I'm just back from a firm that sells test equipment from a catalogue to product labs. Its customers press the same button hundreds of thousands of times, by hand or on one-off rigs. They want a small five-axis tabletop robot arm on a stand, carrying a spring gauge to any button of a device on the bench. They would take 600 a year.

**What it must do**
- Carry 1.5 kg at the tool face, hand included, and push with 10 N, upward too.
- Reach 430 mm from shoulder axis to tool face; sweep 270° at the waist.
- Joint speeds: waist and wrist pitch 180°/s, shoulder 90, elbow 135, tool roll 210.
- Come back to a point within ±0.05 mm.
- Hold still when power fails, and start next day without being zeroed.

**What it must fit**
- The bench's edge: four M8 threads, 160 mm apart across and 65 mm in height, the lower pair 125 mm below the arm's foot. The stand gets 300 × 300 mm there, plugs and cables aside.
- Tool face to ISO 9409-1-31.5-4-M5. The labs own the 10 N gauge (21 mm barrel) and the force sensor (60 mm body, six M3 on a 68 mm circle behind, four M4 on 38 mm in front).
- Other hands need four air lines (4 mm tube, 0.5 MPa) and a signal lead near the wrist.
- Our existing controller, in its own cabinet: five motors, 180 W in all.

**Where it lives**
Indoors, 0 to 40 °C, IP30. No motor wiring outside the arm, where it snags on samples. Two people fit it, so 27 kg at most with stand and hand.

**Money**
Works cost of €6,000, and €90,000 for all tooling. We are a small machine builder: a few fitters assemble by hand, about a dozen arms a week.

# The design

## What the joints must hold

The worst case is the arm stretched level while it presses a button from below. I take a 250 mm upper arm, a 160 mm forearm and 72 mm from wrist to tool face. That reaches 482 mm. Mass estimates, to be weighed: upper arm 5.9 kg at 125 mm, forearm 2.4 kg at 330, wrist 1.0 kg at 440, load 1.5 kg at 542.

Shoulder: 9.81 × (5.9 × 0.125 + 2.4 × 0.33 + 1.0 × 0.44 + 1.5 × 0.542) = 27 N m. The gauge sits 74 mm past the tool face, so the push adds 10 × 0.556 = 5.6 N m, making 33.

| Joint | Motor, belt, gear | Needed, N m | Rated, N m | Motor at full speed |
|---|---|---|---|---|
| Waist | 50 W, 20:48, 80:1 | 10.5 (about 1 kg m² to 180°/s in 0.3 s) | 18 | 5,760 rpm |
| Shoulder | 50 W, 20:40, 160:1 | 33 | 34 | 4,800 |
| Elbow | 50 W, 24:36, 100:1 | 11 | 16 | 3,375 |
| Wrist pitch | 15 W, 28:42, 100:1 | 3.7 | 4.5 | 4,500 |
| Roll | 15 W, direct, 100:1 | 0.7 (1.5 kg, 50 mm off centre) | 3 | 3,500 |

The motors add up to the controller's 180 W. A 100:1 shoulder gear would give (0.16 × 2 × 0.97 − 0.008) × 100 × 0.72 = 22 N m, too little to hold the stretched arm for long. Hence 160:1.

## Choices that shape the arm

| Question | Chosen | Rejected, and why |
|---|---|---|
| Gears | Strain wave units with crossed roller bearings | Planetary: 3 arcmin of play is 0.4 mm at 482 mm |
| Motors of shoulder, elbow and wrist pitch | Across the links, with belts to the gears | In line with the shoulder gear: a 108 mm motor outside the cheek reaches 164 mm from the middle, against 82 over the cover, or about 110 once it clears a 28 mm brake on the gear's shaft |
| Wiring | Through hollow joints | Outside loops: ruled out by the labs |
| Links | Sand castings | Die casting: four dies at roughly €40,000 exceed the tooling money. Milling: the upper arm alone starts as 11 kg of block |
| Stand | 12 mm aluminium plates, 6.5 kg | Steel of that thickness: 19 kg |

The belts run ahead of the gears, so their errors shrink. A slip of 0.05 mm on the shoulder's 19.1 mm radius pulley, divided by 160, moves the tool 0.008 mm.

## Forks with a gear on one side and cables on the other

Shoulder, elbow and wrist pitch are forks. One cheek carries the gear. The other carries a hollow stub in a ball bearing, and the wiring passes through it. Shoulder and elbow share one stub, bored 25 mm, and one input shaft, which helps the works cost.

A wave washer loads each idle bearing with 90 N. Between 20 °C and either limit, the steel in the stack and the aluminium round it differ by about 69 × 11×10⁻⁶ × 20 = 0.015 mm. At 61 N/mm that changes the load by 1 N. A solid spacer would turn that difference into play or extra load.

The shoulder gear drives through eight M5 screws on a 30 mm circle: 8 × 8 kN × 0.15 × 15 mm = 144 N m of grip, against the gear's 92 N m peak. A steel plate keeps their heads off the casting.

At these three joints a hardened pin runs in a curved groove with a urethane buffer at each end, 1.5° past the controller's limits. When the buffer is squeezed, the tip lands on a metal step. The waist has a bolted post between two 16 mm buffers.

## A waist that lets the harness through

A motor on the waist's axis would block the cables. It stands 69 mm behind instead, in a box at the back of the base, and drives a hollow gear. The harness rises through an acetal tube of 17 mm bore, which turns with the shoulder and keeps it clear of the spinning shaft.

One ear of the shoulder frame would stand over some of the gear's output screws. A separate steel flange therefore goes on first, and the frame is bolted to it outside the column.

The shoulder's skirt runs 2 mm above the base, so the 2.5 mm probe of IP3X can't enter.

## Harness, air and backup

Fourteen leads and tubes make a loose bundle of 14.5 mm. Rubber-lined clips of 14 mm grip it low in the base and again in the shoulder, so about 160 mm of free length takes the waist's twist. Four air unions and a signal socket sit under the forearm.

Absolute encoders keep their turn count on five lithium cells behind a small cover at the back. The power and signal plugs differ in thread and key, so they can't be swapped.

## The hand

A turned adapter joins the tool face to the labs' sensor. A vee block on the sensor holds the gauge with cable ties, square to the roll axis and crossing it, so pressing puts no torque into the roll joint.

## How the pieces are made

| Family | Material | Process | What it asks of the shape |
|---|---|---|---|
| Base, shoulder frame, upper arm, forearm | A356 | Sand cast, milled | 1° draft, mostly 6 to 8 mm walls, openings for cores |
| Five covers | ABS | Injection moulded | 2 to 2.5 mm walls; one arm cover and one forearm cover each serve both sides |
| Wrist housing | 6061-T6 | Milled | Three set-ups |
| Roll housing, hand pieces | 6061-T6 | Turned or milled | Pilots for gear and sensor |
| Stand | 6061-T6 | Laser cut, drilled, tapped | Flat plates, edges broken |
| Gear caps, shafts, stubs, flanges | C45 | Turned, drilled | Fits that must run true share a set-up |
| Stop pins | 42CrMo4 | Turned, hardened, ground | Plain shank, puller thread |
| Bottom, connector, motor and clamp plates, harness bracket | S235 | Laser cut, the bracket bent | 3 to 5 mm sheet |
| Guide tube, liners | Acetal | Turned | Eased mouths |

Motors, gears, belts, bearings, seals and connectors are bought. The battery board is an FR4 circuit board.

## Assembly and service

1. Screw the stand together. Build each belt-driven gear with its cap and input shaft on the bench.
2. Press the dowels into the bare links. The gears only slide onto them, so no press force crosses a gear bearing.
3. Fit the waist gear and motor, clamp the harness low in the base, close the base and bolt it down. Add waist flange, shoulder frame and front shoulder cover.
4. Close the forks in turn: gear, output screws, shim, washer, stop pin, stub.
5. Thread the harness through the arm and clamp it in the shoulder and behind the elbow, which the wrist pitch motor will block. Fit and tension the motors on their slotted plates, then add the roll unit.
6. Clamp the harness along the arm, add the connector plate and sweep every joint. Add the other covers and hand.

Each gear has a grease nipple with a drain plug opposite. The plug comes out for greasing, and the base's wall would shut in the waist's, so the wall has a hole to each of the two. Both holes are M5, which lets the M4 plug through, and a screw closes each. The stop pins pull out with a screw, so a fork can be taken apart and its buffers changed.

## Check against the brief

| Target | Verdict |
|---|---|
| 1.5 kg with a 10 N push | To be tested: 33 of 34 N m at the shoulder on estimated masses, the thinnest margin; first weigh the links and put the gear's efficiency at 0 °C into the sum |
| Reach 430 mm | Met: 482 mm |
| Waist sweep 270° | Met: 300° |
| Joint speeds | To be tested, once the shoulder's overload is worked out: at full speed every motor runs above 3,000 rpm, where its rated torque ends |
| ±0.05 mm | To be tested |
| Hold on power loss | Missed at shoulder, elbow and wrist pitch if a belt breaks; with whole belts the brakes there and at the waist hold (shoulder 0.32 × 2 × 160 = 102 N m against 33, elbow 48 against 11, wrist pitch 12 against 3.7); roll has none, so an off-centre hand is to be tested, and roll gets a brake if it turns |
| Start without zeroing | Met while the cells last: a day takes 5 mAh, and one cell holds about 1,200 |
| Bench threads, tool face, gauge, sensor | Met: M8 holes 160 × 65 mm apart, the lower pair 125 mm below the foot; four M5 on 31.5 mm; a vee for 21 mm; sensor screws on 68 and 38 mm |
| Stand in 300 × 300 mm | Met: 262.5 × 252 mm |
| Air and signal at the wrist | Met: a socket and four 4 mm unions, a kind that usually takes 0.8 MPa, 61 mm behind the wrist axis |
| Five motors, 180 W | Met: 3 × 50 + 2 × 15 = 180 W |
| IP30; 0 to 40 °C | To be tested |
| No motor wiring outside | Met along the arm; the controller's two cables leave at the back of the base, and the sensor's coiled lead hangs free |
| 27 kg | Met on estimate: 24.2 kg, to be weighed |
| €6,000 and €90,000 | Not costed; quotes must settle both before release |
| A dozen arms a week | Not shown: the fitters' hours per arm must be worked out |
| Hundreds of thousands of presses | Not shown: the life of gears, belts and twisting harness must be worked out, then tested |

Weak spots, of which I accept only the last:
- A 50 W motor gives its 0.16 N m only to about 3,000 rpm. At 90°/s the shoulder motor turns at 4,800. At constant power that leaves about 21 N m against the 27 needed at full stretch, so fast, fully loaded moves rely on short overload. This stays open: if the load over a whole press cycle exceeds the motor's rating, the shoulder needs a stronger one, and our controller, whose 180 W are used up, must be changed to feed it.
- The brakes sit ahead of the belts, so a broken belt frees its joint. At shoulder, elbow and wrist pitch the arm then falls on whoever reaches under it, so before release these three brakes must move to the gears' input shafts, under deeper covers, each with a switch that cuts its current when the belt breaks. Still to be worked out are a bracket that holds each brake beyond its pulley and clear of the belt, a switch that feels the belt go, the leads of both across the link, and the shape of the covers. The model has none of this yet.
- Roll is limited by software alone. An overrun would wind up the sensor's lead, so a stop beyond ±200° must still be drawn.
- The harness is one piece, so replacing it means unbolting the base and threading the whole arm.

design.py (build123d, millimetres) builds the pieces and their assembly, and ends with product, the parts list, where each made piece names the folder of its shop programs. Part 1 of 4:

FILE: design.py
"""Five-axis tabletop robot arm (J1, J2, J3, J5, J6) on a riser, with a spring gauge for pressing buttons."""

import math
from collections import defaultdict, namedtuple
from functools import cache

from build123d import *


# ---------------------------------------------------------------- axes
SHOULDER_HEIGHT, UPPER_LENGTH, FORE_LENGTH, WRIST_LENGTH = 300, 250, 160, 72
POSE = {"J1": 0, "J2": 85, "J3": 61, "J5": -60, "J6": 30}
LIMITS = {"J1": (-150, 150), "J2": (-60, 120), "J3": (-110, 120), "J5": (-90, 90), "J6": (-200, 200)}
OVERRUN = 1.5  # from the controller's limit to the buffer

# ---------------------------------------------------------------- shop sizes
DRAFT, CAST_FILLET, LEAD_IN, FIT, MILLED_FIT = 1, 3, 0.5, 0.02, 0.08
PIN_GRIP, LINER_GRIP = 0.02, 0.08
EDGE_BREAK = 0.4  # on cut edges that a hand meets
RUN_OUT, LINE_UP = 0.025, 0.04  # zones of position: within a hub, and from cheek to cheek of a fork
CLEARANCE = {2.5: 2.9, 3: 3.4, 4: 4.5, 5: 5.5, 6: 6.6, 8: 9}
PITCH = {2: 0.4, 2.5: 0.45, 3: 0.5, 4: 0.7, 5: 0.8, 6: 1, 8: 1.25}
CAP_HEAD = {2.5: (4.5, 2), 3: (5.5, 2.5), 4: (7, 3), 5: (8.5, 4), 6: (10, 5), 8: (13, 6)}  # ISO 4762: head, key
WASHERS = {4: (4.3, 9, 0.8), 6: (6.4, 12, 1.6), 8: (8.4, 16, 1.6)}  # ISO 7089
TAP_DEPTH, COUNTERSINK = 9.5, 2.3
PLATE = 3

# ---------------------------------------------------------------- riser
RISER_X, RISER_HALF, RISER_PLATE = (-160, 102), 126, 12
RISER_HEIGHT, RISER_CORNER = 150, 2
RISER_WEB_X, RISER_WEB_SCREWS = -39, (-24, -130)
RISER_FRONT_X = RISER_X[1] - RISER_PLATE / 2 + 0.5  # proud of the sides and the top, so that it alone meets the bench
RISER_FRONT_SCREWS, RISER_THREAD = (-50, -90, -130), 17
BENCH_BOLTS = [(y, z) for y in (-80, 80) for z in (-60, -125)]
RISER_TOP_SCREWS, RISER_SPARE_HOLES = (-148, -92, 10, 92), [(81, -52), (81, 52)]

# ---------------------------------------------------------------- base
BASE_RADIUS, BASE_HEIGHT, BASE_WALL = 77, 165, 8
BOX_BACK, BOX_HALF, BOX_TOP, BOX_CORNER, BOX_ROUND, BOX_EDGE = -121, 76.5, 158, 16, 40, 8
FOOT_X, FOOT_HALF, FOOT_THICK, FOOT_CORNER = (-136, 57), 90, 14, 12
FOOT_BOLTS = [(x, y) for x in (-124, 45) for y in (-78, 78)]
FOOT_DOWELS = [(-106, 83), (24, -83)]
BRIDGE_X, BRIDGE_TOP, NOTCH_X, NOTCH_TOP, NOTCH_Y = (-96, -10), 23, (-86, -20), 13, 78
WELL_D, DECK_Z, WAIST_GEAR_Z = 132, (139, 147), 153
PINION_ROOM = (36, 141)  # diameter and roof, over the waist motor's pulley
ORIGIN_MARK, ORIGIN_HOLES = (2, 40, 57, 75), [(-9, 40), (9, 40)]  # the mark: width, ends, floor
SHELF_Z, SHELF_FRONT, SHELF_NOTCH = (122, 129), -46, (-91, 21)
WAIST_MOTOR_X, WAIST_MOTOR_Z = -69, 116
LEDGE_INSET, LEDGE_TOP, REBATE_INSET, REBATE_DEPTH = 17, 13, 6, 3.5
BOTTOM_SCREWS = [(65.5, 0), (10, 64.5), (10, -64.5), (-95, 65.5), (-95, -65.5)]
PANEL_X, PANEL_HALF, PANEL_Z = -122, 58, (6, 118)
PANEL_WINDOW = (-49, 49, 15, 106)
PANEL_SCREWS = [(way * y, z) for y, z in ((53.5, 22), (53.5, 57), (25, 113)) for way in (-1, 1)]
MACHINE_SOCKETS, MACHINE_PLUG = [(-32, 45), (32, 45)], 56
POWER_SHELL, SIGNAL_SHELL = (24, 18), (22, 15)  # coupling thread and keyed insert: neither plug goes on the other's socket
AIR_INLETS = [(y, 23) for y in (-40, -25, 25, 40)]
UNION, UNION_COLLET, UNION_NUT = (10, -14, 8), (8, 3), (12, 3)  # thread and its ends; diameter and length; flats and height
WAIST_STOP_RADIUS, WAIST_POST, WAIST_BUFFER, WAIST_LUG_X = 54, (8.4, 13, 20), (16, 16), 46
BATTERY_Z, BATTERY_COVER, BATTERY_PILLARS = 86, (54, 21, 20), [(-46.5, 0), (46.5, 0)]
CELL, CELL_PITCH, HOLDER_FLOOR = (14.5, 25), 16, 2
CELL_LEAD_X, CELL_PLUG_WAY = 37, (4.5, 9)  # half sizes of the slot under the holder, which passes its 13.8 x 4.5 plug
BASE_CLAMP_Z, BRACKET_HALF, BRACKET_END, BRACKET_BEND = 62, 19, 8, 3
EARTH_STUD, EARTH_LUG, TOOTHED_WASHER = (0, 45), (9, 0.8, 8), (4.3, 8, 0.5)
BOARD, BOARD_HOLES, STANDOFF = (66, 34, 1.6), [(x, y) for x in (-28, 28) for y in (-12, 12)], (4.2, 8)
BOARD_CELL_PLUG, BOARD_OUT_PLUG = (-8, 10), (16, -10)

# ---------------------------------------------------------------- shoulder
SKIRT_RADIUS, SKIRT_BOTTOM, SKIRT_EDGE = 75, 167, 8
SKIRT_CREST, SKIRT_SLOPES, SKIRT_CREST_RADIUS = (0, 222), (26, 18), 150
NECK_HALF, NECK_RADIUS, NECK_EDGE, NECK_ROOT, NECK_THROAT = 42, 52, 10, 4, 16
NECK_FRONT = [(54, 170), (37, 250)]
SHELL_WALL, SHELL_NOTCH, SHELL_SEAM = 2.5, 74, 0.2
FRONT_PULL, REAR_PULL = 3, 22  # the covers leave their moulds outward and up
SKIRT_SCREW, SKIRT_SEAT, SKIRT_POST = (6, 192), 71.5, 11
THROAT_SCREW, THROAT_SEAT_X, THROAT_SEAT, THROAT_DRAFT = (0, 247), 31, 14, 8  # third screw of the front cover
SEAM_RIB, SEAM_RIB_Z, SEAM_TONGUE = (1.6, 2.5), 250, 4  # ribs of the front cover, whose ends locate the rear one
WAIST_FLANGE_D, WAIST_FLANGE_Z, WAIST_SPIGOT, FLOOR_PIN = 124, (181, 188), (46, 191), (-8, -44)  # the spigot: diameter and top
FLOOR_Z, FLOOR_X, FLOOR_HALF, FLOOR_CORNER = (WAIST_FLANGE_Z[1], 196.5), (-41, 37), 54, 18
FLOOR_BOLT, FLOOR_SEAT = (22, 44.5), (194.5, 5, 37.5)  # the bolts' seats: level, radius of their sides, inner end
COLUMN_X, COLUMN_HALF, COLUMN_WALL, COLUMN_TOP, COLUMN_WINDOW = (-37, 33.5), 36, 8, 260, 222
EAR_RADIUS, EAR_INSIDE, EAR_WEB = 36, (-20, 8.5), 6
EAR_LAND_Z = 276  # from here up the gear's room lies open to both sides, so that its wall ends in two lands
NECK_PILLARS, NECK_PILLAR_X, NECK_SEAT = [(-12, 251), (12, 251)], -34.5, 12
GUIDE_SEAT, GUIDE_BORE, GUIDE_Z, GUIDE_FLANGE, GUIDE_FLANGE_Z = 20, 17, (122, 197), (23, 1.8), 185
COLUMN_CLAMP, COLUMN_CLAMP_WAY, COLUMN_SEAT_X = (-8, 234), 10, 27  # holds the harness clear of the J2 output screws
COLUMN_EARTH = (-18, 234)

# ---------------------------------------------------------------- upper arm
ARM_HUB, ARM_HALF, ARM_BLEND, ARM_FORK, ARM_SEAM, ARM_WALL = 53, 42, 12, 44, 56, 6
ARM_REAR_GAP = [(45, 70), (43, 34), (55, 12), (57, -11), (130, -70)]
ARM_FRONT_GAP = [(172, 70), (204, 4), (150, -70)]
ARM_ROOM = [(50, 36), (61, 14), (63, -8), (97, -36), (167, -36), (197, 4), (182, 36)]
ARM_WINDOW = [(76, 28.5), (76, -18.5), (87.5, -28), (171, -28), (174, -24), (174, 28.5)]  # cored small and milled
ARM_MOTORS, ARM_CLAMPS = (100, 150), (62, 188)
ARM_PLATE, ARM_PLATE_SCREWS = (23, 38), [(x, y) for x in (-14, 14) for y in (-32.5, 32.5)]
ARM_EYE_X = 84
ARM_COVER_DEPTH, ARM_COVER_WALL, ARM_COVER_EDGE = 26, 2.5, 6
ARM_COVER_CROWN = (262, 11, 60)  # start, slope, radius
ARM_COVER_SCREWS = [(x, z) for x in (36, 202) for z in (-33.5, 33.5)]
COVER_DRAFT, DIMPLE_D = 3, 7
PILLARS = {"arm": 20, "fore": 15, "short": 12}

# ---------------------------------------------------------------- forearm
FORE_HALF, FORE_NECK, FORE_SEAM, FORE_FORK, FORE_WALL, FORE_THROAT = 36, 42, 46, 32, 6, 110
FORE_NOSE = (53.5, 35, 18)  # tip, slope, radius
FORE_NECK_EDGE, FORE_ORIGIN_HOLE, ORIGIN_PIN = 5, (33, 28), (3, 4)
FORE_ROOM_X, ELBOW_INSIDE, ELBOW_WEB = 38, 22.5, 6
FORE_WINDOW, FORE_LEAD_X = [(63, -6), (72, -19), (103, -19)], 66.5  # one half; cored small and milled
FORE_MOTOR_X, FORE_PLATE_SCREWS = 85, [(9, -23.5), (9, 23.5), (24, 0)]
FORE_PLATE = [(-16, -12), (-11, -19), (3, -19), (3, -28.5), (15, -28.5), (15, -19), (31, -8)]  # one half
HAND_PORT_X, HAND_PORTS, HAND_PORT_Z = 99, (-30, -15, 0, 15, 30), -41
HAND_PORT_TILT = 30  # toward the wrist: a straight plug clears the upper arm when J3 is folded, and the tubes turn in under the motor
PORT_RIDGE, PORT_TROUGH, PORT_WALL = (-12, 8.5, 41), -6.5, 7  # the ridge: back, front, half width; the back of the room in it
FORE_COVER_DEPTH, FORE_COVER_WALL, FORE_COVER_EDGE = 21, 2, 5
FORE_SLOT_X, FORE_SCREW_X, FORE_SCREW_Z = (82, 105), 117, 28.5
FORE_COVER_SCREWS = [(x, way * FORE_SCREW_Z) for x in (*FORE_SLOT_X, FORE_SCREW_X) for way in (-1, 1)]

# ---------------------------------------------------------------- wrist and hand
WRIST_HALF, WRIST_HIGH, WRIST_BACK, WRIST_FRONT, WRIST_CORNER = 29.5, 32, 42, 25, 14
WRIST_BRACKET_HOLES = [(y, z) for y in (-25, 25) for z in (-26.5, 26.5)]
WRIST_BORE, WRIST_FLOOR, WRIST_WEB, WRIST_SPIGOT = 40, -30, 3.5, (47, 2)
WRIST_BRACKET_THREAD = 8
WRIST_NOTCH = 16  # opens the gear's room where it would all but meet the front
ROLL_GEAR_X, ROLL_MOTOR_X, ROLL_PCD, ROLL_THREAD, ROLL_COUNTERBORE = 36, 28, 54, 12, (6, 3.5)
ROLL_NECK, ROLL_RING, ROLL_RING_X, ROLL_BORE = 60, 72, (38.5, 47), 61
ROLL_O_RING, ROLL_NIPPLE, ROLL_OUTLET = (30, 2.5), 247.5, 13
# ISO 9409-1-31.5-4-M5
FLANGE_D, FLANGE_PCD, FLANGE_RECESS, FLANGE_PIN, FLANGE_THREAD = 40, 31.5, (20, 9), (5, 7), (5, 10)
ADAPTER_D, ADAPTER_DISC = 76, (-24, -13)
ADAPTER_HUB, ADAPTER_THICK, ADAPTER_WEB = 52, 8.5, 3
ADAPTER_BORE, ADAPTER_PILOT, ADAPTER_SEAT, ADAPTER_COUNTERBORE, SENSOR_PILOT = 48, 3, 3, 9, (20, 2)
SENSOR_D, SENSOR_FLANGE, SENSOR_PCD, SENSOR_FACE, SENSOR_PAD, SENSOR_PLUG_TURN = 60, 3, 68, 44, (11.5, 38), -30
HOLDER_D, HOLDER_DISC, HOLDER_PCD, HOLDER_RIB, HOLDER_HIGH, TUNNEL = 50, 6, 38, (-18, 42, -9, 9), 23, (5, 10)
GAUGE_AT, GAUGE_D, GAUGE_BARREL, GAUGE_CAP, GAUGE_ROD, GAUGE_STROKE = 74, 21, (-22, 150), 15, (3, -105, 219), 30
GAUGE_TICKS = range(60, 141, 8)
TIE_BAND = (3.6, 1.2)
# place along the gauge, bearing of the head, points of the tail
TIES = {"Long tie": (34, 80, [(0, 42, 28), (0, 72, 65)]), "Short tie": (9, 80, [(0, 34, 7), (0, 62, 19)]),
        "White tie": (-3, -60, [(-12, -32, 9), (-53, -47, 2), (-92, -46, -20)])}

# ---------------------------------------------------------------- drives
Pin = namedtuple("Pin", "d length proud")
CLOCK_PIN, SHORT_PIN, HAND_PIN = Pin(3, 8, 3), Pin(3, 6, 3), Pin(FLANGE_PIN[0], 12, 6)
PIN_ROOM = 1  # beyond a dowel's tip, in the gear
Output = namedtuple("Output", "pcd screw count thread clock clock_radius centre")  # clock, centre: the link's dowels, which slide into the gear
Gear = namedtuple("Gear", "outer length flange pitch race cam ring_pcd screws bore out")
# Flat cups, but for J2. The waist's eight M5 at 8 kN keep its face shut up to 450 N m of tilt, against 150 at the hardest stop.
GEAR_20 = Gear(70, 30, 45, 50, 15, 6, 64, 8, 21, Output(33, 5, 8, 10, CLOCK_PIN, 19, None))
# The long cup bears 40 N m, and 92 at peak. Eight M5 at 8 kN hold 144 N m by a friction of 0.15, each ring of twelve M3 at 2.5 kN as much or more.
GEAR_20_LONG = Gear(70, 40, 45, 50, 13.5, 6, 64, 12, 0, Output(30, 5, 8, 12.5, CLOCK_PIN, 17, Pin(10, 16, 10)))
GEAR_17 = Gear(62, 26, 38, 43, 12, 5, 56, 6, 0, Output(27, 4, 8, 11, CLOCK_PIN, 15.5, Pin(10, 16, 10)))
GEAR_11 = Gear(46, 22, 28, 28, 10, 3, 40, 4, 0, Output(13.5, 3, 6, 9, SHORT_PIN, 10.5, Pin(6, 10, 6.5)))
GEAR_NOSE, GEAR_PILOT, GEAR_ROOM, SPLINE_THICK, CAP_FLANGE, O_RING = 3, 2, 3, 8, 6, 1
PILOT_RELIEF = 0.25  # between a cap's pilot and the floor of the circular spline's recess, so that the flange alone seats
OUTPUT_ROOM, CLAMP_PLATE_D = 0.5, 38.5
GAP_SEAL = (0.1, 6)  # width and length: above the grease, the waist's hollow shaft runs in the gear's output without touching it
NIPPLE_Z, NIPPLE_THREAD, GREASE_MOUTH = CAP_FLANGE / 2, 6, (3, 4.7)  # the mouth: diameter and depth
GREASE_PORTS = {"Grease nipple": (0, 3), "Drain plug": (180, 4)}  # degrees from the nipple, thread; the plug is taken out for greasing
Belt = namedtuple("Belt", "pitch width rim motor_teeth gear_teeth pitch_line")
BELT_3, BELT_2 = Belt(3, 6, 1, 24, 36, 0.38), Belt(2, 4, 0.5, 28, 42, 0.25)
PULLEY_NOSE, FLAT_DEPTH = 1.5, 0.5
Bearing = namedtuple("Bearing", "name bore outer width race grip")  # shielded on the input shafts, sealed on the stubs; grip: the middle of the journal's k6 band
B6806, B6805, B6804 = Bearing("6806", 30, 42, 7, 33.8, 0.01), Bearing("6805", 25, 37, 7, 28.8, 0.01), Bearing("6804", 20, 32, 7, 23.8, 0.01)
B688, MR126 = Bearing("688", 8, 16, 5, 10.6, 0.006), Bearing("MR126", 6, 12, 4, 8, 0.005)
Seal = namedtuple("Seal", "shaft outer width")  # one lip, without a spring
Input = namedtuple("Input", "gear bearing seal belt boss nipple")  # nipple: its bearing on the cap's rim, between the screws and clear of the belt
WAIST_INPUT = Input(GEAR_20, B6805, Seal(28, 37, 4), BELT_3._replace(motor_teeth=20, gear_teeth=48), 50, 281)
SHOULDER_INPUT = Input(GEAR_20_LONG, B688, Seal(10, 16, 3), BELT_3._replace(motor_teeth=20, gear_teeth=40), 24, 262.5)
ELBOW_INPUT = SHOULDER_INPUT._replace(gear=GEAR_17, belt=BELT_3, nipple=225)
PITCH_INPUT, ROLL_SEAL = Input(GEAR_11, MR126, Seal(8, 12, 3), BELT_2, 17, 240), Seal(6, 20, 5)
Wave = namedtuple("Wave", "free strip width")  # three waves: 61 N/mm over 1.5 and 82 N/mm over 1.1 both give 90 N
Idler = namedtuple("Idler", "bearing flange pcd pilot reach bore stop_radius pin groove buffer wave shim_bore")
ARM_IDLER = Idler(B6806, 60, 52, 11, 22, 25, 28, 8, 9, 6, Wave(3, 0.5, 3.3), 30)
WRIST_IDLER = Idler(B6804, 50, 42, 13, 16.5, 15, 21, 4, 5, 3.5, Wave(2.6, 0.4, 3.3), 22)
STUB_FLANGE, LINER_WALL = 3, 1.5
WAVE_WASHER, SHIM = 1.5, 0.5  # the seat's depth below the cheek is gauged, and a shim of 0.1 to 1 is chosen that leaves the washer this height within 0.1
SNAP_RINGS = {12: (12.4, 1, 1.3), 16: (16.5, 1.2, 1.7), 37: (38, 1.5, 2.3)}  # series SB, by bore: groove, thickness, width
# bearing in the fork, length under the head, degrees of squeeze before its tip lands on metal
STOP_PINS = {"J2": (115, 29.5, 5), "J3": (180, 21.5, 3), "J5": (180, 21.5, 4)}
STOP_STEP, STOP_GAP, STOP_HEAD, STOP_SINK = 4, 0.8, (1, 2), 2.2  # the gap under the tip; the head: rim and height; its counterbore
STOP_BOSS = (15, 10, 36.5)  # round the J2 pin: width, half angle, face
Motor = namedtuple("Motor", "frame corner flange pilot pcd screw shaft reach stator brake encoder rotor plate socket aside")
MOTOR_50 = Motor(40, 54, 5, 30, 46, 4, 8, 22, 55, 28, 25, 20, 5, 105, 0)
MOTOR_15 = Motor(28, 38, 3, 20, 33, 2.5, 6, 18, 40, 26, 16, 14, 3, 79, 4.5)
WAIST_MOTOR, ROLL_MOTOR = MOTOR_50._replace(socket=40), MOTOR_15._replace(socket=ROLL_MOTOR_X, aside=0)
PLUGS = {"Motor plug": (7, 5), "Encoder plug": (8, 4)}  # neither enters the other's socket
PLUG_LENGTH, PLUG_SEAT, LEAD_OUTLET, SLOT_TRAVEL, MOTOR_PILOT = 8, 3, (8, 3), 3, 2.5
LEAD_D, TUBE_D = 3, 4
# Bores of the clamps. Loose, the bundle is 14.5 across as far as the arm's motors, 12.6 from there on, and the roll motor's two leads are 6.
TRUNK, BRANCH, TWIG = 14, 12, 5
CLAMP_WIDTH, CLAMP_BAND, CLAMP_LINING, CLAMP_SPACER = 9, 0.8, 1.2, (3.2, 7, 4)
HARNESS_CORE, HARNESS_BEND, TUBE_PLACES = 2.1, 24, (6, 8, 0, 5)
TRUNK_PLACES, BRANCH_PLACES = (0, 36, 68, 100, 132, 200, 240, 280, 320, 164), {0: 10, 11: 54, 12: 90, 10: 126, 5: 170, 6: 225, 7: 270, 8: 315}
SERVICE_LOOP, ROLL_LOOP, ELBOW_CLAMP_X, FORE_CLAMP_X = (40, 38), 23, 25, 122
ROLL_SOCKETS, ROLL_SOCKETS_BLOCK, ROLL_SOCKETS_FOOT = (96, -13), (5, 7.5, 17), -11

CUT, KEEP = Mode.SUBTRACT, Mode.INTERSECT
CENTRE = ((0, 0),)


# ================================================================ sketches and features
def polar(radius, angle, centre=(0, 0)):
    return centre[0] + radius * math.cos(math.radians(angle)), centre[1] + radius * math.sin(math.radians(angle))


def slope(angle):
    return math.tan(math.radians(angle))


def circle_of(pcd, count, start=0, centre=(0, 0)):
    return [polar(pcd / 2, start + 360 * k / count, centre) for k in range(count)]


def discs(d, spots=CENTRE):
    with BuildSketch() as s:
        with Locations(*spots):
            Circle(d / 2)
    return s.sketch


def hexagon(flats):
    with BuildSketch() as s:
        RegularPolygon(flats / 2, 6, major_radius=False)
    return s.sketch


def figure(points, radius=0):
    clockwise = sum(a[0] * b[1] - b[0] * a[1] for a, b in zip(points, [*points[1:], points[0]])) < 0
    with BuildSketch() as s:
        Polygon(*(points[::-1] if clockwise else points), align=None)
        if radius:
            fillet(s.vertices(), radius)
    return s.sketch


def oblong(x0, x1, y0, y1, radius=0):
    return figure([(x0, y0), (x1, y0), (x1, y1), (x0, y1)], radius)


def slots(length, width, spots=CENTRE):
    with BuildSketch() as s:
        with Locations(*spots):
            SlotCenterToCenter(length, width)
    return s.sketch


def arc_slot(centre, radius, start, end, width):
    with BuildSketch() as s:
        with BuildLine(mode=Mode.PRIVATE):
            arc = CenterArc(centre, radius, start, end - start)
        SlotArc(arc, width)
    return s.sketch


def dowel_slot(d, spot, toward=(0, 0)):
    """A dowel that only clocks has a slot that points at the feature that locates."""
    return Pos(*spot) * Rot(0, 0, math.degrees(math.atan2(toward[1] - spot[1], toward[0] - spot[0]))) * slots(1, d + MILLED_FIT)


def upright(sketch, z0, z1, mode=Mode.ADD, taper=0, plane=Plane.XY):
    """Extrudes a plan (x, y) between two heights."""
    return extrude(plane.offset(min(z0, z1)) * sketch, amount=abs(z1 - z0), taper=taper, mode=mode)


def across(sketch, y0, y1, mode=Mode.ADD, taper=0):
    """Extrudes a side view (x, z) between two values of y."""
    return upright(sketch, -y0, -y1, mode, taper, Plane.XZ)


def lengthwise(sketch, x0, x1, mode=Mode.ADD, taper=0):
    """Extrudes an end view (y, z) between two values of x."""
    return upright(sketch, x0, x1, mode, taper, Plane.YZ)


def turned(points, mode=Mode.ADD, at=Location()):
    """Revolves a half section (r, z) about the z axis of a place."""
    return revolve(at * (Plane.XZ * figure(points)), Axis.Z.located(at), mode=mode)


def seat(at, d, depth):
    """A bore with a lead-in, sunk into the face at a place."""
    r = d / 2
    turned([(0, 1), (r + LEAD_IN + 1, 1), (r, -LEAD_IN), (r, -depth), (0, -depth)], CUT, at)


def flat_at(part, axis, level):
    """The largest flat face at that level along an axis."""
    return part.faces().filter_by(axis).filter_by_position(axis, level - FIT, level + FIT).sort_by(SortBy.AREA)[-1]


def break_edges(*wires):
    chamfer(list(dict.fromkeys(edge for wire in wires for edge in wire.edges())), EDGE_BREAK)


def break_plate_edges(part):
    break_edges(*(face.outer_wire() for face in part.faces().sort_by(SortBy.AREA)[-2:]))


def belt_side(x, y, z=0):
    return Plane((x, y, z), x_dir=(1, 0, 0), z_dir=(0, 1, 0)).location


def cable_side(x, y, z=0):
    return Plane((x, -y, z), x_dir=(1, 0, 0), z_dir=(0, -1, 0)).location


def facing(x, way, y=0, z=0):
    return Plane((x, y, z), x_dir=(0, way, 0), z_dir=(way, 0, 0)).location


def radial(radius, bearing, z):
    """A place on a rim; z points outward."""
    return Rot(0, 0, bearing) * Pos(radius, 0, z) * Rot(0, 90, 0)


def grease_ports(rim, nipple):
    """Piece, place and thread of the nipple, and of the drain across from it."""
    return [(piece, radial(rim, nipple + turn, NIPPLE_Z), d) for piece, (turn, d) in GREASE_PORTS.items()]


def grease_mouths(outlet, nipple):
    return [polar(outlet, nipple + turn) for turn, _ in GREASE_PORTS.values()]


def grease_ways(rim, nipple, outlet):
    """Each way runs in from the rim, and opens on the wave generator's bearing."""
    for _, at, d in grease_ports(rim, nipple):
        upright(discs(d), -NIPPLE_THREAD, 1, CUT, plane=Plane(at))
        upright(discs(d - PITCH[d]), outlet - rim, 0, CUT, plane=Plane(at))
    upright(discs(GREASE_MOUTH[0], grease_mouths(outlet, nipple)), -GEAR_PILOT, GREASE_MOUTH[1], CUT)


def output_holes(gear, centre=(0, 0)):
    """As seen from the link; the gear has them flipped."""
    return circle_of(gear.out.pcd, gear.out.count, 90 + 180 / gear.out.count, centre)


def output_pin(gear, centre=(0, 0)):
    return polar(gear.out.clock_radius, 90, centre)


def output_pin_hole(gear, centre=(0, 0)):
    return discs(gear.out.clock.d - PIN_GRIP, [output_pin(gear, centre)])


def cap_pin(gear, centre=(0, 0)):
    return polar(gear.outer / 2 + 4, 180, centre)


def ring_holes(gear):
    return circle_of(gear.ring_pcd, gear.screws)


def cap_holes(gear, centre=(0, 0)):
    return circle_of(gear.outer + 8, gear.screws, 180 / gear.screws, centre)


def stub_holes(idler, centre=(0, 0)):
    return circle_of(idler.pcd, 4, 45, centre)


def motor_holes(motor):
    return circle_of(motor.pcd, 2, 45)


def shifted(spots, dx, dy=0):
    return [(x + dx, y + dy) for x, y in spots]


def flipped(spots):
    return [(x, -y) for x, y in spots]


def clamp_radius(bore):
    return bore / 2 + CLAMP_LINING + CLAMP_BAND


def clamp_reach(bore):
    """From the middle of a clamp's loop to its screw."""
    return clamp_radius(bore) + 4


def window(points, radius, stock=0):
    return offset(figure(points, radius), -stock, mode=Mode.PRIVATE) if stock else figure(points, radius)


def stop_travel(joint, past):
    """Bearings of the pin, in the link that lies inside the fork, at so many degrees past the first touch of each buffer."""
    pin = STOP_PINS[joint][0]
    low, high = sorted(pin + 90 - a if joint == "J2" else pin + a for a in LIMITS[joint])
    return low - OVERRUN - past, high + OVERRUN + past


def stop_ends(joint, idler):
    """Bearings of the two buffers."""
    return stop_travel(joint, 2 * math.degrees(math.asin((idler.pin + idler.groove) / 4 / idler.stop_radius)))


def stop_floor(joint, seam):
    return seam - STOP_SINK - STOP_PINS[joint][1] - STOP_GAP + STOP_STEP


def stop_grooves(joint, z, seam, idler):
    """The groove with the buffers, and the deeper one whose ends stop the pin's tip; each with its floor."""
    landing = stop_travel(joint, STOP_PINS[joint][2] - math.degrees((idler.groove - idler.pin) / 2 / idler.stop_radius))
    return [(arc_slot((0, z), idler.stop_radius, *ends, idler.groove), stop_floor(joint, seam) - step) for ends, step in ((stop_ends(joint, idler), 0), (landing, STOP_STEP))]


def idle_floor(idler, seam):
    return seam - idler.reach - idler.bearing.width - WAVE_WASHER - SHIM


def waist_buffers():
    ring, reach = (WELL_D - WAIST_BUFFER[0]) / 2, (WAIST_POST[1] + WAIST_BUFFER[0]) / 2
    apart = math.degrees(math.acos((ring ** 2 + WAIST_STOP_RADIUS ** 2 - reach ** 2) / (2 * ring * WAIST_STOP_RADIUS)))
    return [polar(ring, way * (180 - LIMITS["J1"][1] - OVERRUN - apart)) for way in (-1, 1)]


def stop_spot(joint, idler, x=0):
    return polar(idler.stop_radius, STOP_PINS[joint][0], (x, 0))


def stop_counterbore(idler):
    return idler.pin + 2 * STOP_HEAD[0] + 0.2


def fork_seats(joint, x, seam, gear, idler):
    """Gear bore and stub bore of a fork, with their screw holes and the stop pin's hole."""
    seat(belt_side(x, seam), gear.outer, seam)
    seat(cable_side(x, seam), idler.bearing.outer + 1, seam)
    across(discs(3, cap_holes(gear, (x, 0))), seam, seam - TAP_DEPTH, CUT)
    across(discs(CLOCK_PIN.d - PIN_GRIP, [cap_pin(gear, (x, 0))]), seam, seam - CLOCK_PIN.length + 2, CUT)
    across(discs(3, stub_holes(idler, (x, 0))), -seam, TAP_DEPTH - seam, CUT)
    across(discs(idler.pin, [stop_spot(joint, idler, x)]), -seam, 0, CUT)
    across(discs(stop_counterbore(idler), [stop_spot(joint, idler, x)]), -seam, STOP_SINK - seam, CUT)


def gear_room_floor(gear, seam):
    return seam - gear.length + GEAR_PILOT


def hub_seats(joint, z, half, seam, web, gear, idler):
    """The link inside a fork. The hole for the gear's centre dowel is reamed from the side of the idle bearing, in line with its seat."""
    face, room, centre = seam - gear.length, gear_room_floor(gear, seam), [(0, z)]
    across(discs(gear.outer + GEAR_ROOM, centre), room, seam, CUT)
    seat(belt_side(0, room, z), gear.flange + OUTPUT_ROOM, GEAR_PILOT)
    across(discs(CLEARANCE[gear.out.screw], output_holes(gear, (0, z))), 0, face, CUT)
    across(discs(gear.out.centre.d - PIN_GRIP, centre), 0, face, CUT)
    across(output_pin_hole(gear, (0, z)), 0, face, CUT)
    across(discs(idler.bearing.outer - 3, centre), -seam, face - web, CUT)
    seat(cable_side(0, half, z), idler.bearing.outer, half - idle_floor(idler, seam))
    for groove, floor in stop_grooves(joint, z, seam, idler):
        across(groove, -seam, -floor, CUT)


# ================================================================ riser
def riser_top_holes():
    return [(x, way * (RISER_HALF - RISER_PLATE / 2)) for x in RISER_TOP_SCREWS for way in (-1, 1)]


def countersink(d, x, y, z, way=1):
    head, hole = COUNTERSINK * d / 2, CLEARANCE[d] / 2
    turned([(0, 0), (head, 0), (hole, -way * (head - hole)), (0, -way * (head - hole))], CUT, Pos(x, y, z))


def riser_top_blank():
    return oblong(*RISER_X, -RISER_HALF, RISER_HALF, RISER_CORNER)


def make_riser_top():
    with BuildPart() as p:
        upright(riser_top_blank(), -RISER_PLATE, 0)
        break_plate_edges(p)
        for d, spots in ((8, FOOT_BOLTS), (6, RISER_SPARE_HOLES), (6 - PIN_GRIP, FOOT_DOWELS), (CLEARANCE[5], riser_top_holes())):
            upright(discs(d, spots), -RISER_PLATE, 0, CUT)
        for x, y in riser_top_holes():
            countersink(5, x, y, 0)
    return p.part


def riser_side_holes():
    return [(RISER_WEB_X, z) for z in RISER_WEB_SCREWS] + [(RISER_FRONT_X, z) for z in RISER_FRONT_SCREWS]


def riser_side_blank():
    return oblong(*RISER_X, -RISER_HEIGHT, -RISER_PLATE, RISER_CORNER)


def make_riser_side():
    with BuildPart() as p:
        across(riser_side_blank(), -RISER_PLATE / 2, RISER_PLATE / 2)
        break_plate_edges(p)
        across(discs(CLEARANCE[5], riser_side_holes()), -RISER_PLATE, RISER_PLATE, CUT)
        upright(discs(5, [(x, 0) for x in RISER_TOP_SCREWS]), -RISER_PLATE, -2 * RISER_PLATE, CUT)
    return p.part


def cross_plate_blank():
    return oblong(RISER_PLATE - RISER_HALF, RISER_HALF - RISER_PLATE, -RISER_HEIGHT, -RISER_PLATE - 1, RISER_CORNER)


def make_cross_plate(screws, bolts=()):
    half = RISER_HALF - RISER_PLATE
    with BuildPart() as p:
        lengthwise(cross_plate_blank(), -RISER_PLATE / 2, RISER_PLATE / 2)
        break_plate_edges(p)
        for way in (-1, 1):
            for y, z in bolts:
                seat(facing(way * RISER_PLATE / 2, way, y, z), CLEARANCE[8], RISER_PLATE)
            across(discs(5, [(0, z) for z in screws]), way * half, way * (half - RISER_THREAD), CUT)
    return p.part


def make_riser_web():
    return make_cross_plate(RISER_WEB_SCREWS)


def make_riser_front():
    return make_cross_plate(RISER_FRONT_SCREWS, BENCH_BOLTS)


# ================================================================ base
def base_plan(inset):
    radius = BASE_RADIUS - inset
    with BuildSketch() as s:
        with BuildLine():
            Polyline((0, radius), (BOX_BACK + inset, radius), (BOX_BACK + inset, -radius), (0, -radius))
            ThreePointArc((0, -radius), (radius, 0), (0, radius))
        make_face()
        fillet(s.vertices().group_by(Axis.X)[0], FOOT_CORNER)
    return s.sketch


def rear_box(inset, front, bottom):
    """The rear box with its rounded back; inset gives its inside."""
    back, half, top = BOX_BACK + inset, BOX_HALF - inset, BOX_TOP - inset
    with BuildPart() as p:
        upright(oblong(back, front + 2 * BOX_CORNER, -half, half, BOX_CORNER - inset), 0, top + 1, taper=DRAFT)
        with BuildSketch(mode=Mode.PRIVATE) as side:
            add(oblong(back, front, bottom, top))
            fillet(side.vertices().group_by(Axis.X)[0].sort_by(Axis.Y)[-1], BOX_ROUND - inset)
        across(side.sketch, -BASE_RADIUS, BASE_RADIUS, KEEP)
        roof = [f for f in p.faces() if f.normal_at().Z > 0.2]
        rim = [e for f in roof for e in f.edges() if e.center().X < front - 1 and sum(e in g.edges() for g in roof) == 1]
        fillet(rim, CAST_FILLET if inset else BOX_EDGE)
    return p.part


def well_outline(stock=0):
    """The well under the shoulder; a buffer lies in each corner between its wall and the stop lug"""
    half = waist_buffers()[1][1] - WAIST_BUFFER[0] / 2 + stock
    with BuildSketch() as s:
        Circle(WELL_D / 2 - stock)
        add(oblong(WAIST_LUG_X - stock, WELL_D, -half, half, 2 + stock), mode=CUT)
        fillet(s.vertices().group_by(Axis.X)[-1], WAIST_BUFFER[0] / 2 - stock)
    return s.sketch


def grease_holes():
    """Ways through the base's wall to the waist gear's nipple and to its drain plug"""
    z = WAIST_GEAR_Z - NIPPLE_Z
    return [radial(BASE_RADIUS - z * slope(DRAFT), -WAIST_INPUT.nipple - turn, z) for turn, _ in GREASE_PORTS.values()]


@cache
def base_skin(stock=0):
    """Outside of the base as cast, with stock on the faces that are machined."""
    top = BASE_HEIGHT + stock
    with BuildPart() as p:
        turned([(0, 0), (BASE_RADIUS, 0), (BASE_RADIUS - top * slope(DRAFT), top), (0, top)], at=Rot(0, 0, 180))
        add(rear_box(0, 0, 0))
        upright(oblong(*FOOT_X, -FOOT_HALF, FOOT_HALF, FOOT_CORNER) - oblong(2 * BOX_BACK, BOX_BACK + 2, -PANEL_HALF - 8, PANEL_HALF + 8),
                0, FOOT_THICK, taper=DRAFT)
        upright(oblong(*BRIDGE_X, -FOOT_HALF - 1, FOOT_HALF + 1, 4), 0, BRIDGE_TOP, taper=2 * DRAFT)
        lean = slope(DRAFT) * (PANEL_Z[1] + 1) * bool(stock)
        upright(oblong(PANEL_X - stock - lean, BOX_BACK + BOX_CORNER, -PANEL_HALF - 3, PANEL_HALF + 3) if stock else
                oblong(2 * PANEL_X, BOX_BACK + BOX_CORNER, -PANEL_HALF - 3, PANEL_HALF + 3), 0, PANEL_Z[1] + 1, taper=DRAFT)
        if not stock:
            upright(oblong(3 * PANEL_X, PANEL_X, -PANEL_HALF - 4, PANEL_HALF + 4), -1, BOX_TOP, CUT)
            upright(well_outline(), DECK_Z[1], top, CUT)
        else:
            loft([Pos(0, 0, DECK_Z[1] + stock) * well_outline(1.25 * stock), Pos(0, 0, top) * well_outline(stock)], mode=CUT)
    return p.part


def waist_pad():
    return WAIST_MOTOR_X - ARM_PLATE[0] - 2, SHELF_FRONT, -ARM_PLATE[1] - 2, ARM_PLATE[1] + 2


@cache
def base_room(stock=0, past=1):
    """The cored room of the base, running past its three openings."""
    inside = BASE_RADIUS - BASE_WALL
    with BuildPart() as p:
        turned([(0, LEDGE_TOP), (inside - LEDGE_TOP * slope(DRAFT), LEDGE_TOP), (inside - DECK_Z[0] * slope(DRAFT), DECK_Z[0]), (0, DECK_Z[0])])
        add(rear_box(BASE_WALL, 0, LEDGE_TOP))
        upright(oblong(-WELL_D / 2 - BASE_WALL, 1, -BASE_RADIUS, BASE_RADIUS), DECK_Z[0], BOX_TOP, CUT)
        upright(discs(PINION_ROOM[0], [(WAIST_MOTOR_X, 0)]), SHELF_Z[1], PINION_ROOM[1])
        upright(oblong(BOX_BACK, SHELF_FRONT, -BASE_RADIUS, BASE_RADIUS), *SHELF_Z, CUT)
        upright(oblong(*waist_pad()), WAIST_MOTOR_Z + MOTOR_50.plate - stock, SHELF_Z[0], CUT)
        upright(oblong(SHELF_NOTCH[0], 0, -SHELF_NOTCH[1], SHELF_NOTCH[1], 6), WAIST_MOTOR_Z - stock, SHELF_Z[1] + 1)
        upright(base_plan(LEDGE_INSET), -past, LEDGE_TOP + 1)
        lengthwise(oblong(*PANEL_WINDOW, 4), PANEL_X - past, BOX_BACK + 2 * BASE_WALL)
        upright(discs(WAIST_INPUT.boss - 2 * stock), DECK_Z[0] - 1, DECK_Z[1] + past)
    return p.part


@cache
def faced_base():
    """Outside of the base with its lifting notches, before the edges are broken."""
    with BuildPart() as p:
        add(base_skin())
        for way in (-1, 1):
            upright(oblong(*NOTCH_X, way * NOTCH_Y, way * 2 * FOOT_HALF, 9), 0, NOTCH_TOP, CUT)
    return p.part


def base_faces(part):
    """Sole, rim and seat of the connector plate."""
    return flat_at(part, Axis.Z, 0), flat_at(part, Axis.Z, BASE_HEIGHT), flat_at(part, Axis.X, PANEL_X)


def make_base():
    with BuildPart() as p:
        add(faced_base())
        break_edges(*(wire for face in base_faces(p) for wire in face.wires()))
        add(base_room(), mode=CUT)
        upright(base_plan(REBATE_INSET), 0, REBATE_DEPTH, CUT)
        upright(discs(CLEARANCE[8], FOOT_BOLTS), 0, FOOT_THICK, CUT)
        upright(discs(6 + FIT, FOOT_DOWELS[:1]), 0, FOOT_THICK, CUT)
        upright(dowel_slot(6, *FOOT_DOWELS[::-1]), 0, FOOT_THICK, CUT)
        upright(discs(3, BOTTOM_SCREWS), 0, LEDGE_TOP, CUT)
        upright(discs(4, shifted(ARM_PLATE_SCREWS, WAIST_MOTOR_X)), WAIST_MOTOR_Z, SHELF_Z[1], CUT)
        seat(Pos(0, 0, DECK_Z[1]), WAIST_INPUT.boss, 2)
        upright(discs(3, cap_holes(GEAR_20)), *DECK_Z, CUT)
        upright(discs(7, ring_holes(GEAR_20)), *DECK_Z, CUT)
        upright(discs(CLOCK_PIN.d - PIN_GRIP, [cap_pin(GEAR_20)]), *DECK_Z, CUT)
        for at in grease_holes():
            upright(discs(5), -BASE_WALL - 2, 3, CUT, plane=Plane(at))
        width, low, high, floor = ORIGIN_MARK
        lengthwise(Rot(0, 0, 90) * slots(high - low, width, [((low + high) / 2, 0)]), floor, BASE_RADIUS, CUT)
        lengthwise(discs(ORIGIN_PIN[0], ORIGIN_HOLES), BASE_RADIUS - ORIGIN_PIN[1], BASE_RADIUS, CUT)
        lengthwise(discs(3, PANEL_SCREWS), PANEL_X, PANEL_X + TAP_DEPTH, CUT)
    return p.part


def make_bottom_plate():
    with BuildPart() as p:
        upright(base_plan(REBATE_INSET + 0.5), 0, PLATE)
        upright(discs(CLEARANCE[3], BOTTOM_SCREWS), 0, PLATE, CUT)
        for x, y in BOTTOM_SCREWS:
            countersink(3, x, y, 0, -1)
    return p.part


def bracket_plan(end):
    """The part under the two front screws of the waist motor's plate, and its tongue as far as end."""
    screws, half = shifted(ARM_PLATE_SCREWS[2:], WAIST_MOTOR_X), ARM_PLATE[1]
    back, throat, ear = screws[0][0] - 6, WAIST_MOTOR_X + ARM_PLATE[0], half - 12
    side = [(throat, -ear), (back, -ear), (back, -half), (throat + 6, -half), (throat + 20, -BRACKET_HALF), (end + 6, -BRACKET_HALF)]
    with BuildSketch() as s:
        add(figure(side + flipped(side[::-1]), 3))
        add(oblong(end, end + 7, -half, half), mode=CUT)
        add(discs(CLEARANCE[4], screws), mode=CUT)
    return s.sketch


def bracket_leg():
    """The leg's face, where its bend starts, and the level of the clamp's screw."""
    face = -clamp_radius(TRUNK)
    return face, face - PLATE - BRACKET_BEND, BASE_CLAMP_Z - WAIST_MOTOR_Z + PLATE


def make_harness_bracket():
    """Holds the harness on the waist's axis, low in the base, so that a long stretch takes the twist"""
    (face, root, screw), centre = bracket_leg(), -BRACKET_BEND
    with BuildPart() as p:
        upright(bracket_plan(root), 0, PLATE)
        with BuildSketch(mode=Mode.PRIVATE) as leg:
            with Locations((root, centre)):
                Circle(BRACKET_BEND + PLATE)
                Circle(BRACKET_BEND, mode=CUT)
            add(oblong(root, face, centre, PLATE), mode=KEEP)
            add(oblong(face - PLATE, face, screw - BRACKET_END, centre))
        across(leg.sketch, -BRACKET_HALF, BRACKET_HALF)
        lengthwise(discs(3, [(clamp_reach(TRUNK), screw)]), root, face, CUT)
    return p.part


def panel_blank():
    wide, high = CELL_PLUG_WAY
    with BuildSketch() as s:
        add(oblong(-PANEL_HALF, PANEL_HALF, *PANEL_Z, 4))
        add(discs(CLEARANCE[3], PANEL_SCREWS), mode=CUT)
        add(discs(UNION[0] + 0.3, AIR_INLETS), mode=CUT)
        add(Pos(CELL_LEAD_X, BATTERY_Z) * oblong(-wide, wide, -high, high, 3), mode=CUT)
    return s.sketch


def panel_holes():
    """Holes of the connector plate: drilled, and tapped with their pitch."""
    drilled = [(STANDOFF[0], shifted(BOARD_HOLES, 0, BATTERY_Z))]
    tapped = [(20, MACHINE_SOCKETS, 1), (4, [EARTH_STUD], PITCH[4]), (3, shifted(BATTERY_PILLARS, 0, BATTERY_Z), PITCH[3])]
    return drilled, tapped


def make_connector_plate():
    with BuildPart() as p:
        upright(panel_blank(), 0, PLATE)
        for kind in panel_holes():
            for d, spots, *_ in kind:
                upright(discs(d, spots), 0, PLATE, CUT)
    return p.part


def make_battery_board():
    with BuildPart() as p:
        with BuildSketch():
            Rectangle(*BOARD[:2])
            with Locations(*BOARD_HOLES):
                Circle(1.6, mode=CUT)
        extrude(amount=BOARD[2])
    return p.part


# ================================================================ moulded covers
def dimples(marks, level, wall, inset, high):
    """Screw recesses of a cover, whose floors rest on pillars at that level; inset gives their backs."""
    for mark in marks(DIMPLE_D + 2 * inset):
        for face in mark.faces():
            floor = level + wall - inset
            wide = offset(face, (high - floor) * slope(COVER_DRAFT), mode=Mode.PRIVATE).face()
            extrude(-(Pos(0, 0, high) * wide), amount=high - floor, taper=COVER_DRAFT, mode=CUT)


def crown_edges(part):
    roof = [f for f in part.faces() if f.normal_at().Z > 0.5]
    return [e for f in roof for e in f.edges() if sum(e in g.edges() for g in roof) == 1]


def cover(skin, wall, screws):
    with BuildPart() as p:
        add(skin(0))
        add(skin(wall), mode=CUT)
        upright(discs(CLEARANCE[3], screws), 0, ARM_COVER_DEPTH, CUT)
    return p.part


@cache
def battery_cover_skin(inset):
    half, high, depth = (v - inset for v in BATTERY_COVER)
    with BuildPart() as p:
        upright(oblong(-half, half, -high, high, 8 - inset), 0, depth, taper=COVER_DRAFT)
        fillet(crown_edges(p), 4 - inset)
        dimples(lambda d: [discs(d, BATTERY_PILLARS)], HOLDER_FLOOR + PILLARS["short"], FORE_COVER_WALL, inset, BATTERY_COVER[2] + 1)
    return p.part


def make_battery_cover():
    return cover(battery_cover_skin, FORE_COVER_WALL, BATTERY_PILLARS)


def arm_outline(inset=0):
    with BuildSketch() as s:
        add(slots(UPPER_LENGTH, 2 * (ARM_HALF - inset), [(UPPER_LENGTH / 2, 0)]))
        Circle(ARM_HUB - inset)
        fillet([v for v in s.vertices() if 1 < v.X < ARM_HUB - 10], ARM_BLEND + inset)
    return s.sketch


@cache
def arm_cover_skin(inset):
    depth, (start, fall, radius) = ARM_COVER_DEPTH - inset, ARM_COVER_CROWN
    start, end = start - inset * slope(fall / 2), UPPER_LENGTH + ARM_HUB
    with BuildPart() as p:
        upright(arm_outline(inset), 0, depth + 1, taper=COVER_DRAFT)
        with BuildSketch(mode=Mode.PRIVATE) as crown:
            Polygon((-2 * ARM_HUB, 0), (end, 0), (end, depth - (end - start) * slope(fall)), (start, depth), (-2 * ARM_HUB, depth), align=None)
            fillet(crown.vertices().sort_by_distance((start, depth))[0], radius - inset)
        across(crown.sketch, -2 * ARM_HUB, 2 * ARM_HUB, KEEP)
        fillet(crown_edges(p), ARM_COVER_EDGE - inset)
        dimples(lambda d: [discs(d, ARM_COVER_SCREWS)], PILLARS["arm"], ARM_COVER_WALL, inset, ARM_COVER_DEPTH + 1)
    return p.part


def make_arm_cover():
    return cover(arm_cover_skin, ARM_COVER_WALL, ARM_COVER_SCREWS)


def fore_outline(inset=0):
    """The wide part of the forearm; its nose clears the upper arm at both ends of J3."""
    tip, lean, radius = FORE_NOSE
    half, tip = FORE_HALF - inset, tip + inset / math.cos(math.radians(lean))
    corner = tip + half * slope(lean)
    with BuildSketch() as s:
        with BuildLine():
            Polyline((FORE_LENGTH, half), (corner, half), (tip, 0), (corner, -half), (FORE_LENGTH, -half))
            ThreePointArc((FORE_LENGTH, -half), (FORE_LENGTH + half, 0), (FORE_LENGTH, half))
        make_face()
        fillet(s.vertices().group_by(Axis.X)[1], 9 - inset)
        fillet(s.vertices().sort_by(Axis.X)[0], radius - inset)
    return s.sketch

@cache
def forearm_cover_skin(inset):
    rows = (-FORE_SCREW_Z, FORE_SCREW_Z)

    def marks(d):
        return [slots(FORE_SLOT_X[1] - FORE_SLOT_X[0], d, [(sum(FORE_SLOT_X) / 2, z) for z in rows]), discs(d, [(FORE_SCREW_X, z) for z in rows])]

    def backs(d):
        return [slots(FORE_SCREW_X - FORE_SLOT_X[0], d, [((FORE_SCREW_X + FORE_SLOT_X[0]) / 2, z) for z in rows])]

    with BuildPart() as p:
        upright(fore_outline(inset), 0, FORE_COVER_DEPTH - inset, taper=COVER_DRAFT)
        fillet(crown_edges(p), FORE_COVER_EDGE - inset)
        dimples(backs if inset else marks, PILLARS["fore"], FORE_COVER_WALL, inset, FORE_COVER_DEPTH + 1)
    return p.part


def make_forearm_cover():
    return cover(forearm_cover_skin, FORE_COVER_WALL, FORE_COVER_SCREWS)


# ================================================================ shoulder
def shoulder_skirt(inset):
    (x, z), far = polar(-inset, 90 - sum(SKIRT_SLOPES) / 2, SKIRT_CREST), SKIRT_RADIUS + 5
    bottom, (fall, rise) = SKIRT_BOTTOM - inset, map(slope, SKIRT_SLOPES)
    with BuildPart() as p:
        upright(Rot(0, 0, 180) * discs(2 * (SKIRT_RADIUS - inset)), bottom, SHOULDER_HEIGHT)
        with BuildSketch(mode=Mode.PRIVATE) as deck:
            Polygon((-far, bottom), (far, bottom), (far, z - (far - x) * fall), (x, z), (-far, z + (far + x) * rise), align=None)
            fillet(deck.vertices().sort_by_distance((x, z))[0], SKIRT_CREST_RADIUS - inset)
        across(deck.sketch, -far, far, KEEP)
        fillet(crown_edges(p), SKIRT_EDGE - inset)
    return p.part


def shoulder_neck(way, inset):
    radius, half, far = NECK_RADIUS - inset, NECK_HALF - inset, SKIRT_RADIUS
    (x0, z0), (x1, z1) = shifted(NECK_FRONT, -inset)
    lean = way * far * slope(DRAFT)
    with BuildPart() as p:
        with BuildSketch(mode=Mode.PRIVATE) as side:
            Polygon((-radius, z0), (x0, z0), (x0 + (x1 - x0) * (SHOULDER_HEIGHT - z0) / (z1 - z0), SHOULDER_HEIGHT), (-radius, SHOULDER_HEIGHT), align=None)
            add(discs(2 * radius, [(0, SHOULDER_HEIGHT)]))
            fillet(side.vertices().sort_by_distance((x1, z1))[0], NECK_THROAT + inset)
        across(side.sketch, -far, far)
        upright(figure([(-far, -half - lean), (far, -half + lean), (far, half - lean), (-far, half + lean)]), 0, 2 * SHOULDER_HEIGHT, KEEP)
        flanks = [f for f in p.faces() if abs(f.normal_at().Y) > 0.9]
        fillet([e for f in flanks for e in f.edges() if e.center().Z > z0 + 1], NECK_EDGE - inset)
    return p.part


@cache
def shoulder_skin(way, inset):
    """Front (way = 1) or rear (way = -1) half of the shoulder; inset gives its inside."""
    skirt, neck = shoulder_skirt(inset), shoulder_neck(way, inset)
    with BuildPart() as p:
        add(skirt)
        add(neck)
        fillet(new_edges(skirt, neck, combined=p.part), NECK_ROOT + inset)
        lengthwise(oblong(-2 * SKIRT_RADIUS, 2 * SKIRT_RADIUS, SKIRT_BOTTOM, 2 * SHOULDER_HEIGHT), way * SHELL_SEAM, way * 2 * SKIRT_RADIUS, KEEP)
        if way > 0 and inset:
            half = SKIRT_SEAT + (SKIRT_SCREW[0] + SKIRT_POST / 2) * slope(DRAFT)
            lengthwise(oblong(-half, half, 0, 2 * SHOULDER_HEIGHT), 0, SKIRT_RADIUS, KEEP, DRAFT)
        if way > 0:
            r, floor = DIMPLE_D / 2 + inset, SHELL_WALL - inset
            turned([(0, floor), (r, floor), (r + NECK_THROAT * slope(THROAT_DRAFT), floor + NECK_THROAT), (0, floor + NECK_THROAT)], CUT, facing(THROAT_SEAT_X, 1, *THROAT_SCREW))
    return p.part


@cache
def seam_ribs():
    """On both flanks and under the crown, along the mould's pull."""
    (thick, deep), half, top = SEAM_RIB, NECK_HALF - SHELL_WALL, SHOULDER_HEIGHT + NECK_RADIUS - SHELL_WALL
    pull = Vector(1, 0, 0).rotate(Axis.Y, -FRONT_PULL)
    with BuildPart() as p:
        for y, z, turn in ((half, SEAM_RIB_Z, 0), (0, top, 90), (-half, SEAM_RIB_Z, 180)):
            plane = Plane((0, y, z), x_dir=(0, 1, 0), z_dir=pull)
            section = lambda at, lean: plane.offset(at) * (Rot(0, 0, turn) * oblong(-deep - lean, SHELL_WALL, -thick / 2 - lean / 2, thick / 2 + lean / 2))
            loft([section(at, at * slope(DRAFT)) for at in (-SEAM_TONGUE, NECK_HALF)])
        behind = extrude(Plane.YZ.offset(SHELL_SEAM) * oblong(2 * SHELL_SEAM - half, half - 2 * SHELL_SEAM, SKIRT_BOTTOM, top - 2 * SHELL_SEAM),
                         amount=-2 * SEAM_TONGUE, taper=THROAT_DRAFT, mode=Mode.PRIVATE)
        add(shoulder_skin(1, SHELL_WALL) + behind, mode=KEEP)
    return p.part


@cache
def shoulder_shell(way):
    with BuildPart() as p:
        add(shoulder_skin(way, 0))
        add(shoulder_skin(way, SHELL_WALL), mode=CUT)
        across(shell_notch(way), -SKIRT_RADIUS, SKIRT_RADIUS, CUT)
    return p.part


def make_front_shoulder_cover():
    with BuildPart() as p:
        add(shoulder_shell(1))
        add(seam_ribs())
        lengthwise(discs(CLEARANCE[3], [THROAT_SCREW]), 0, NECK_RADIUS, CUT)
        for way in (-1, 1):
            across(discs(CLEARANCE[3], [SKIRT_SCREW]), 0, way * SKIRT_RADIUS, CUT)
            across(discs(DIMPLE_D, [SKIRT_SCREW]), way * (SKIRT_SEAT + 2), way * (SKIRT_RADIUS + 1), CUT)
    return p.part


def shell_notch(way):
    """The notch round the joint flares below, so that the cover leaves its mould."""
    pull = FRONT_PULL if way > 0 else REAR_PULL
    x, z = polar(SHELL_NOTCH / 2 - 0.1, pull - 80, (0, SHOULDER_HEIGHT))
    with BuildSketch() as s:
        add(discs(SHELL_NOTCH, [(0, SHOULDER_HEIGHT)]))
        add(figure([(way * x, z), (-way, z - (x + 1) * slope(pull + 5)), (-way, SHOULDER_HEIGHT)]))
    return s.sketch


def make_rear_shoulder_cover():
    with BuildPart() as p:
        add(shoulder_shell(-1))
        lengthwise(discs(CLEARANCE[3], NECK_PILLARS), -NECK_RADIUS, 0, CUT)
    return p.part


@cache
def shoulder_frame_skin(stock=0):
    bottom, x = FLOOR_Z[0], SKIRT_SCREW[0]
    with BuildPart() as p:
        upright(oblong(*COLUMN_X, -COLUMN_HALF, COLUMN_HALF, 6), bottom, SHOULDER_HEIGHT + EAR_RADIUS + 1, taper=DRAFT)
        across(discs(2 * EAR_RADIUS, [(0, SHOULDER_HEIGHT)]) + oblong(-NECK_RADIUS, NECK_RADIUS, 0, SHOULDER_HEIGHT), -NECK_HALF, NECK_HALF, KEEP)
        upright(oblong(*FLOOR_X, -FLOOR_HALF, FLOOR_HALF, FLOOR_CORNER), *FLOOR_Z, taper=2 * DRAFT)
        for way in (-1, 1):
            upright(oblong(x - SKIRT_POST / 2, x + SKIRT_POST / 2, way * (FLOOR_HALF - 3), way * (SKIRT_SEAT + 2.5)), bottom, SKIRT_SCREW[1] + 5, taper=2 * DRAFT)
        if not stock:
            across(oblong(-SKIRT_RADIUS, SKIRT_RADIUS, 0, 2 * SHOULDER_HEIGHT), -SKIRT_SEAT, SKIRT_SEAT, KEEP)
    return p.part


@cache
def shoulder_frame_room(past=1):
    """The cored room of the column, its rear window and the gap between its ears."""
    back, front, half = COLUMN_X[0] + COLUMN_WALL, COLUMN_X[1] - COLUMN_WALL, COLUMN_HALF - COLUMN_WALL
    (near, far), top = EAR_INSIDE, SHOULDER_HEIGHT + EAR_RADIUS + past
    with BuildPart() as p:
        lengthwise(figure([(-half, FLOOR_Z[1]), (half, FLOOR_Z[1]), (half, COLUMN_WINDOW + 4), (far, COLUMN_TOP - 6), (far, COLUMN_TOP),
                           (near, COLUMN_TOP), (near, COLUMN_TOP - 6), (-half, COLUMN_WINDOW + 4)]), back, front)
        fillet([e for e in p.edges() if e.center().Z < COLUMN_TOP - 1], CAST_FILLET)
        lengthwise(oblong(near, far, COLUMN_TOP, top), COLUMN_X[0] - past, COLUMN_X[1] + past)
        lengthwise(oblong(-half, half, FLOOR_Z[1], COLUMN_WINDOW, CAST_FILLET), COLUMN_X[0] - past, 0)
    return p.part


def ear_half():
    return COLUMN_HALF - (SHOULDER_HEIGHT - FLOOR_Z[0]) * slope(DRAFT)


def earth_seat():
    return slots(EARTH_LUG[0], NECK_SEAT, shifted([COLUMN_EARTH], EARTH_LUG[0] / 2))


def column_pillar():
    return COLUMN_CLAMP[0] + clamp_reach(TRUNK), COLUMN_CLAMP[1]


def floor_bolts():
    return [(u * FLOOR_BOLT[0], v * FLOOR_BOLT[1]) for u in (-1, 1) for v in (-1, 1)]


def waist_flange_section():
    """Outside and bore (r, z); z = 0 is the underside."""
    r, spigot, pilot, room, bore = WAIST_FLANGE_D / 2, (WAIST_SPIGOT[0] - FIT) / 2, GEAR_20.flange / 2, GUIDE_FLANGE[0] / 2 + 0.25, GUIDE_SEAT / 2
    face, top, ledge = (z - WAIST_FLANGE_Z[0] for z in (WAIST_FLANGE_Z[1], WAIST_SPIGOT[1], GUIDE_FLANGE_Z))
    return ([(r - LEAD_IN, 0), (r, LEAD_IN), (r, face), (spigot, face), (spigot, top - LEAD_IN), (spigot - LEAD_IN, top)],
            [(pilot + LEAD_IN, 0), (pilot, LEAD_IN), (pilot, GEAR_PILOT), (room, GEAR_PILOT), (room, ledge), (bore + LEAD_IN, ledge), (bore, ledge + LEAD_IN), (bore, top)])


def make_waist_flange():
    """Goes on the waist gear while all of its screws lie open; the shoulder is then bolted to it beside the column"""
    outside, inside = waist_flange_section()
    with BuildPart() as p:
        turned(outside + inside[::-1])
        for d, spots in ((CLEARANCE[GEAR_20.out.screw], output_holes(GEAR_20)), (6, floor_bolts()), (8, [(-WAIST_STOP_RADIUS, 0)]), (CLOCK_PIN.d - PIN_GRIP, [FLOOR_PIN])):
            upright(discs(d, spots), 0, outside[-1][1], CUT)
        upright(output_pin_hole(GEAR_20), 0, outside[-1][1], CUT)
    return p.part
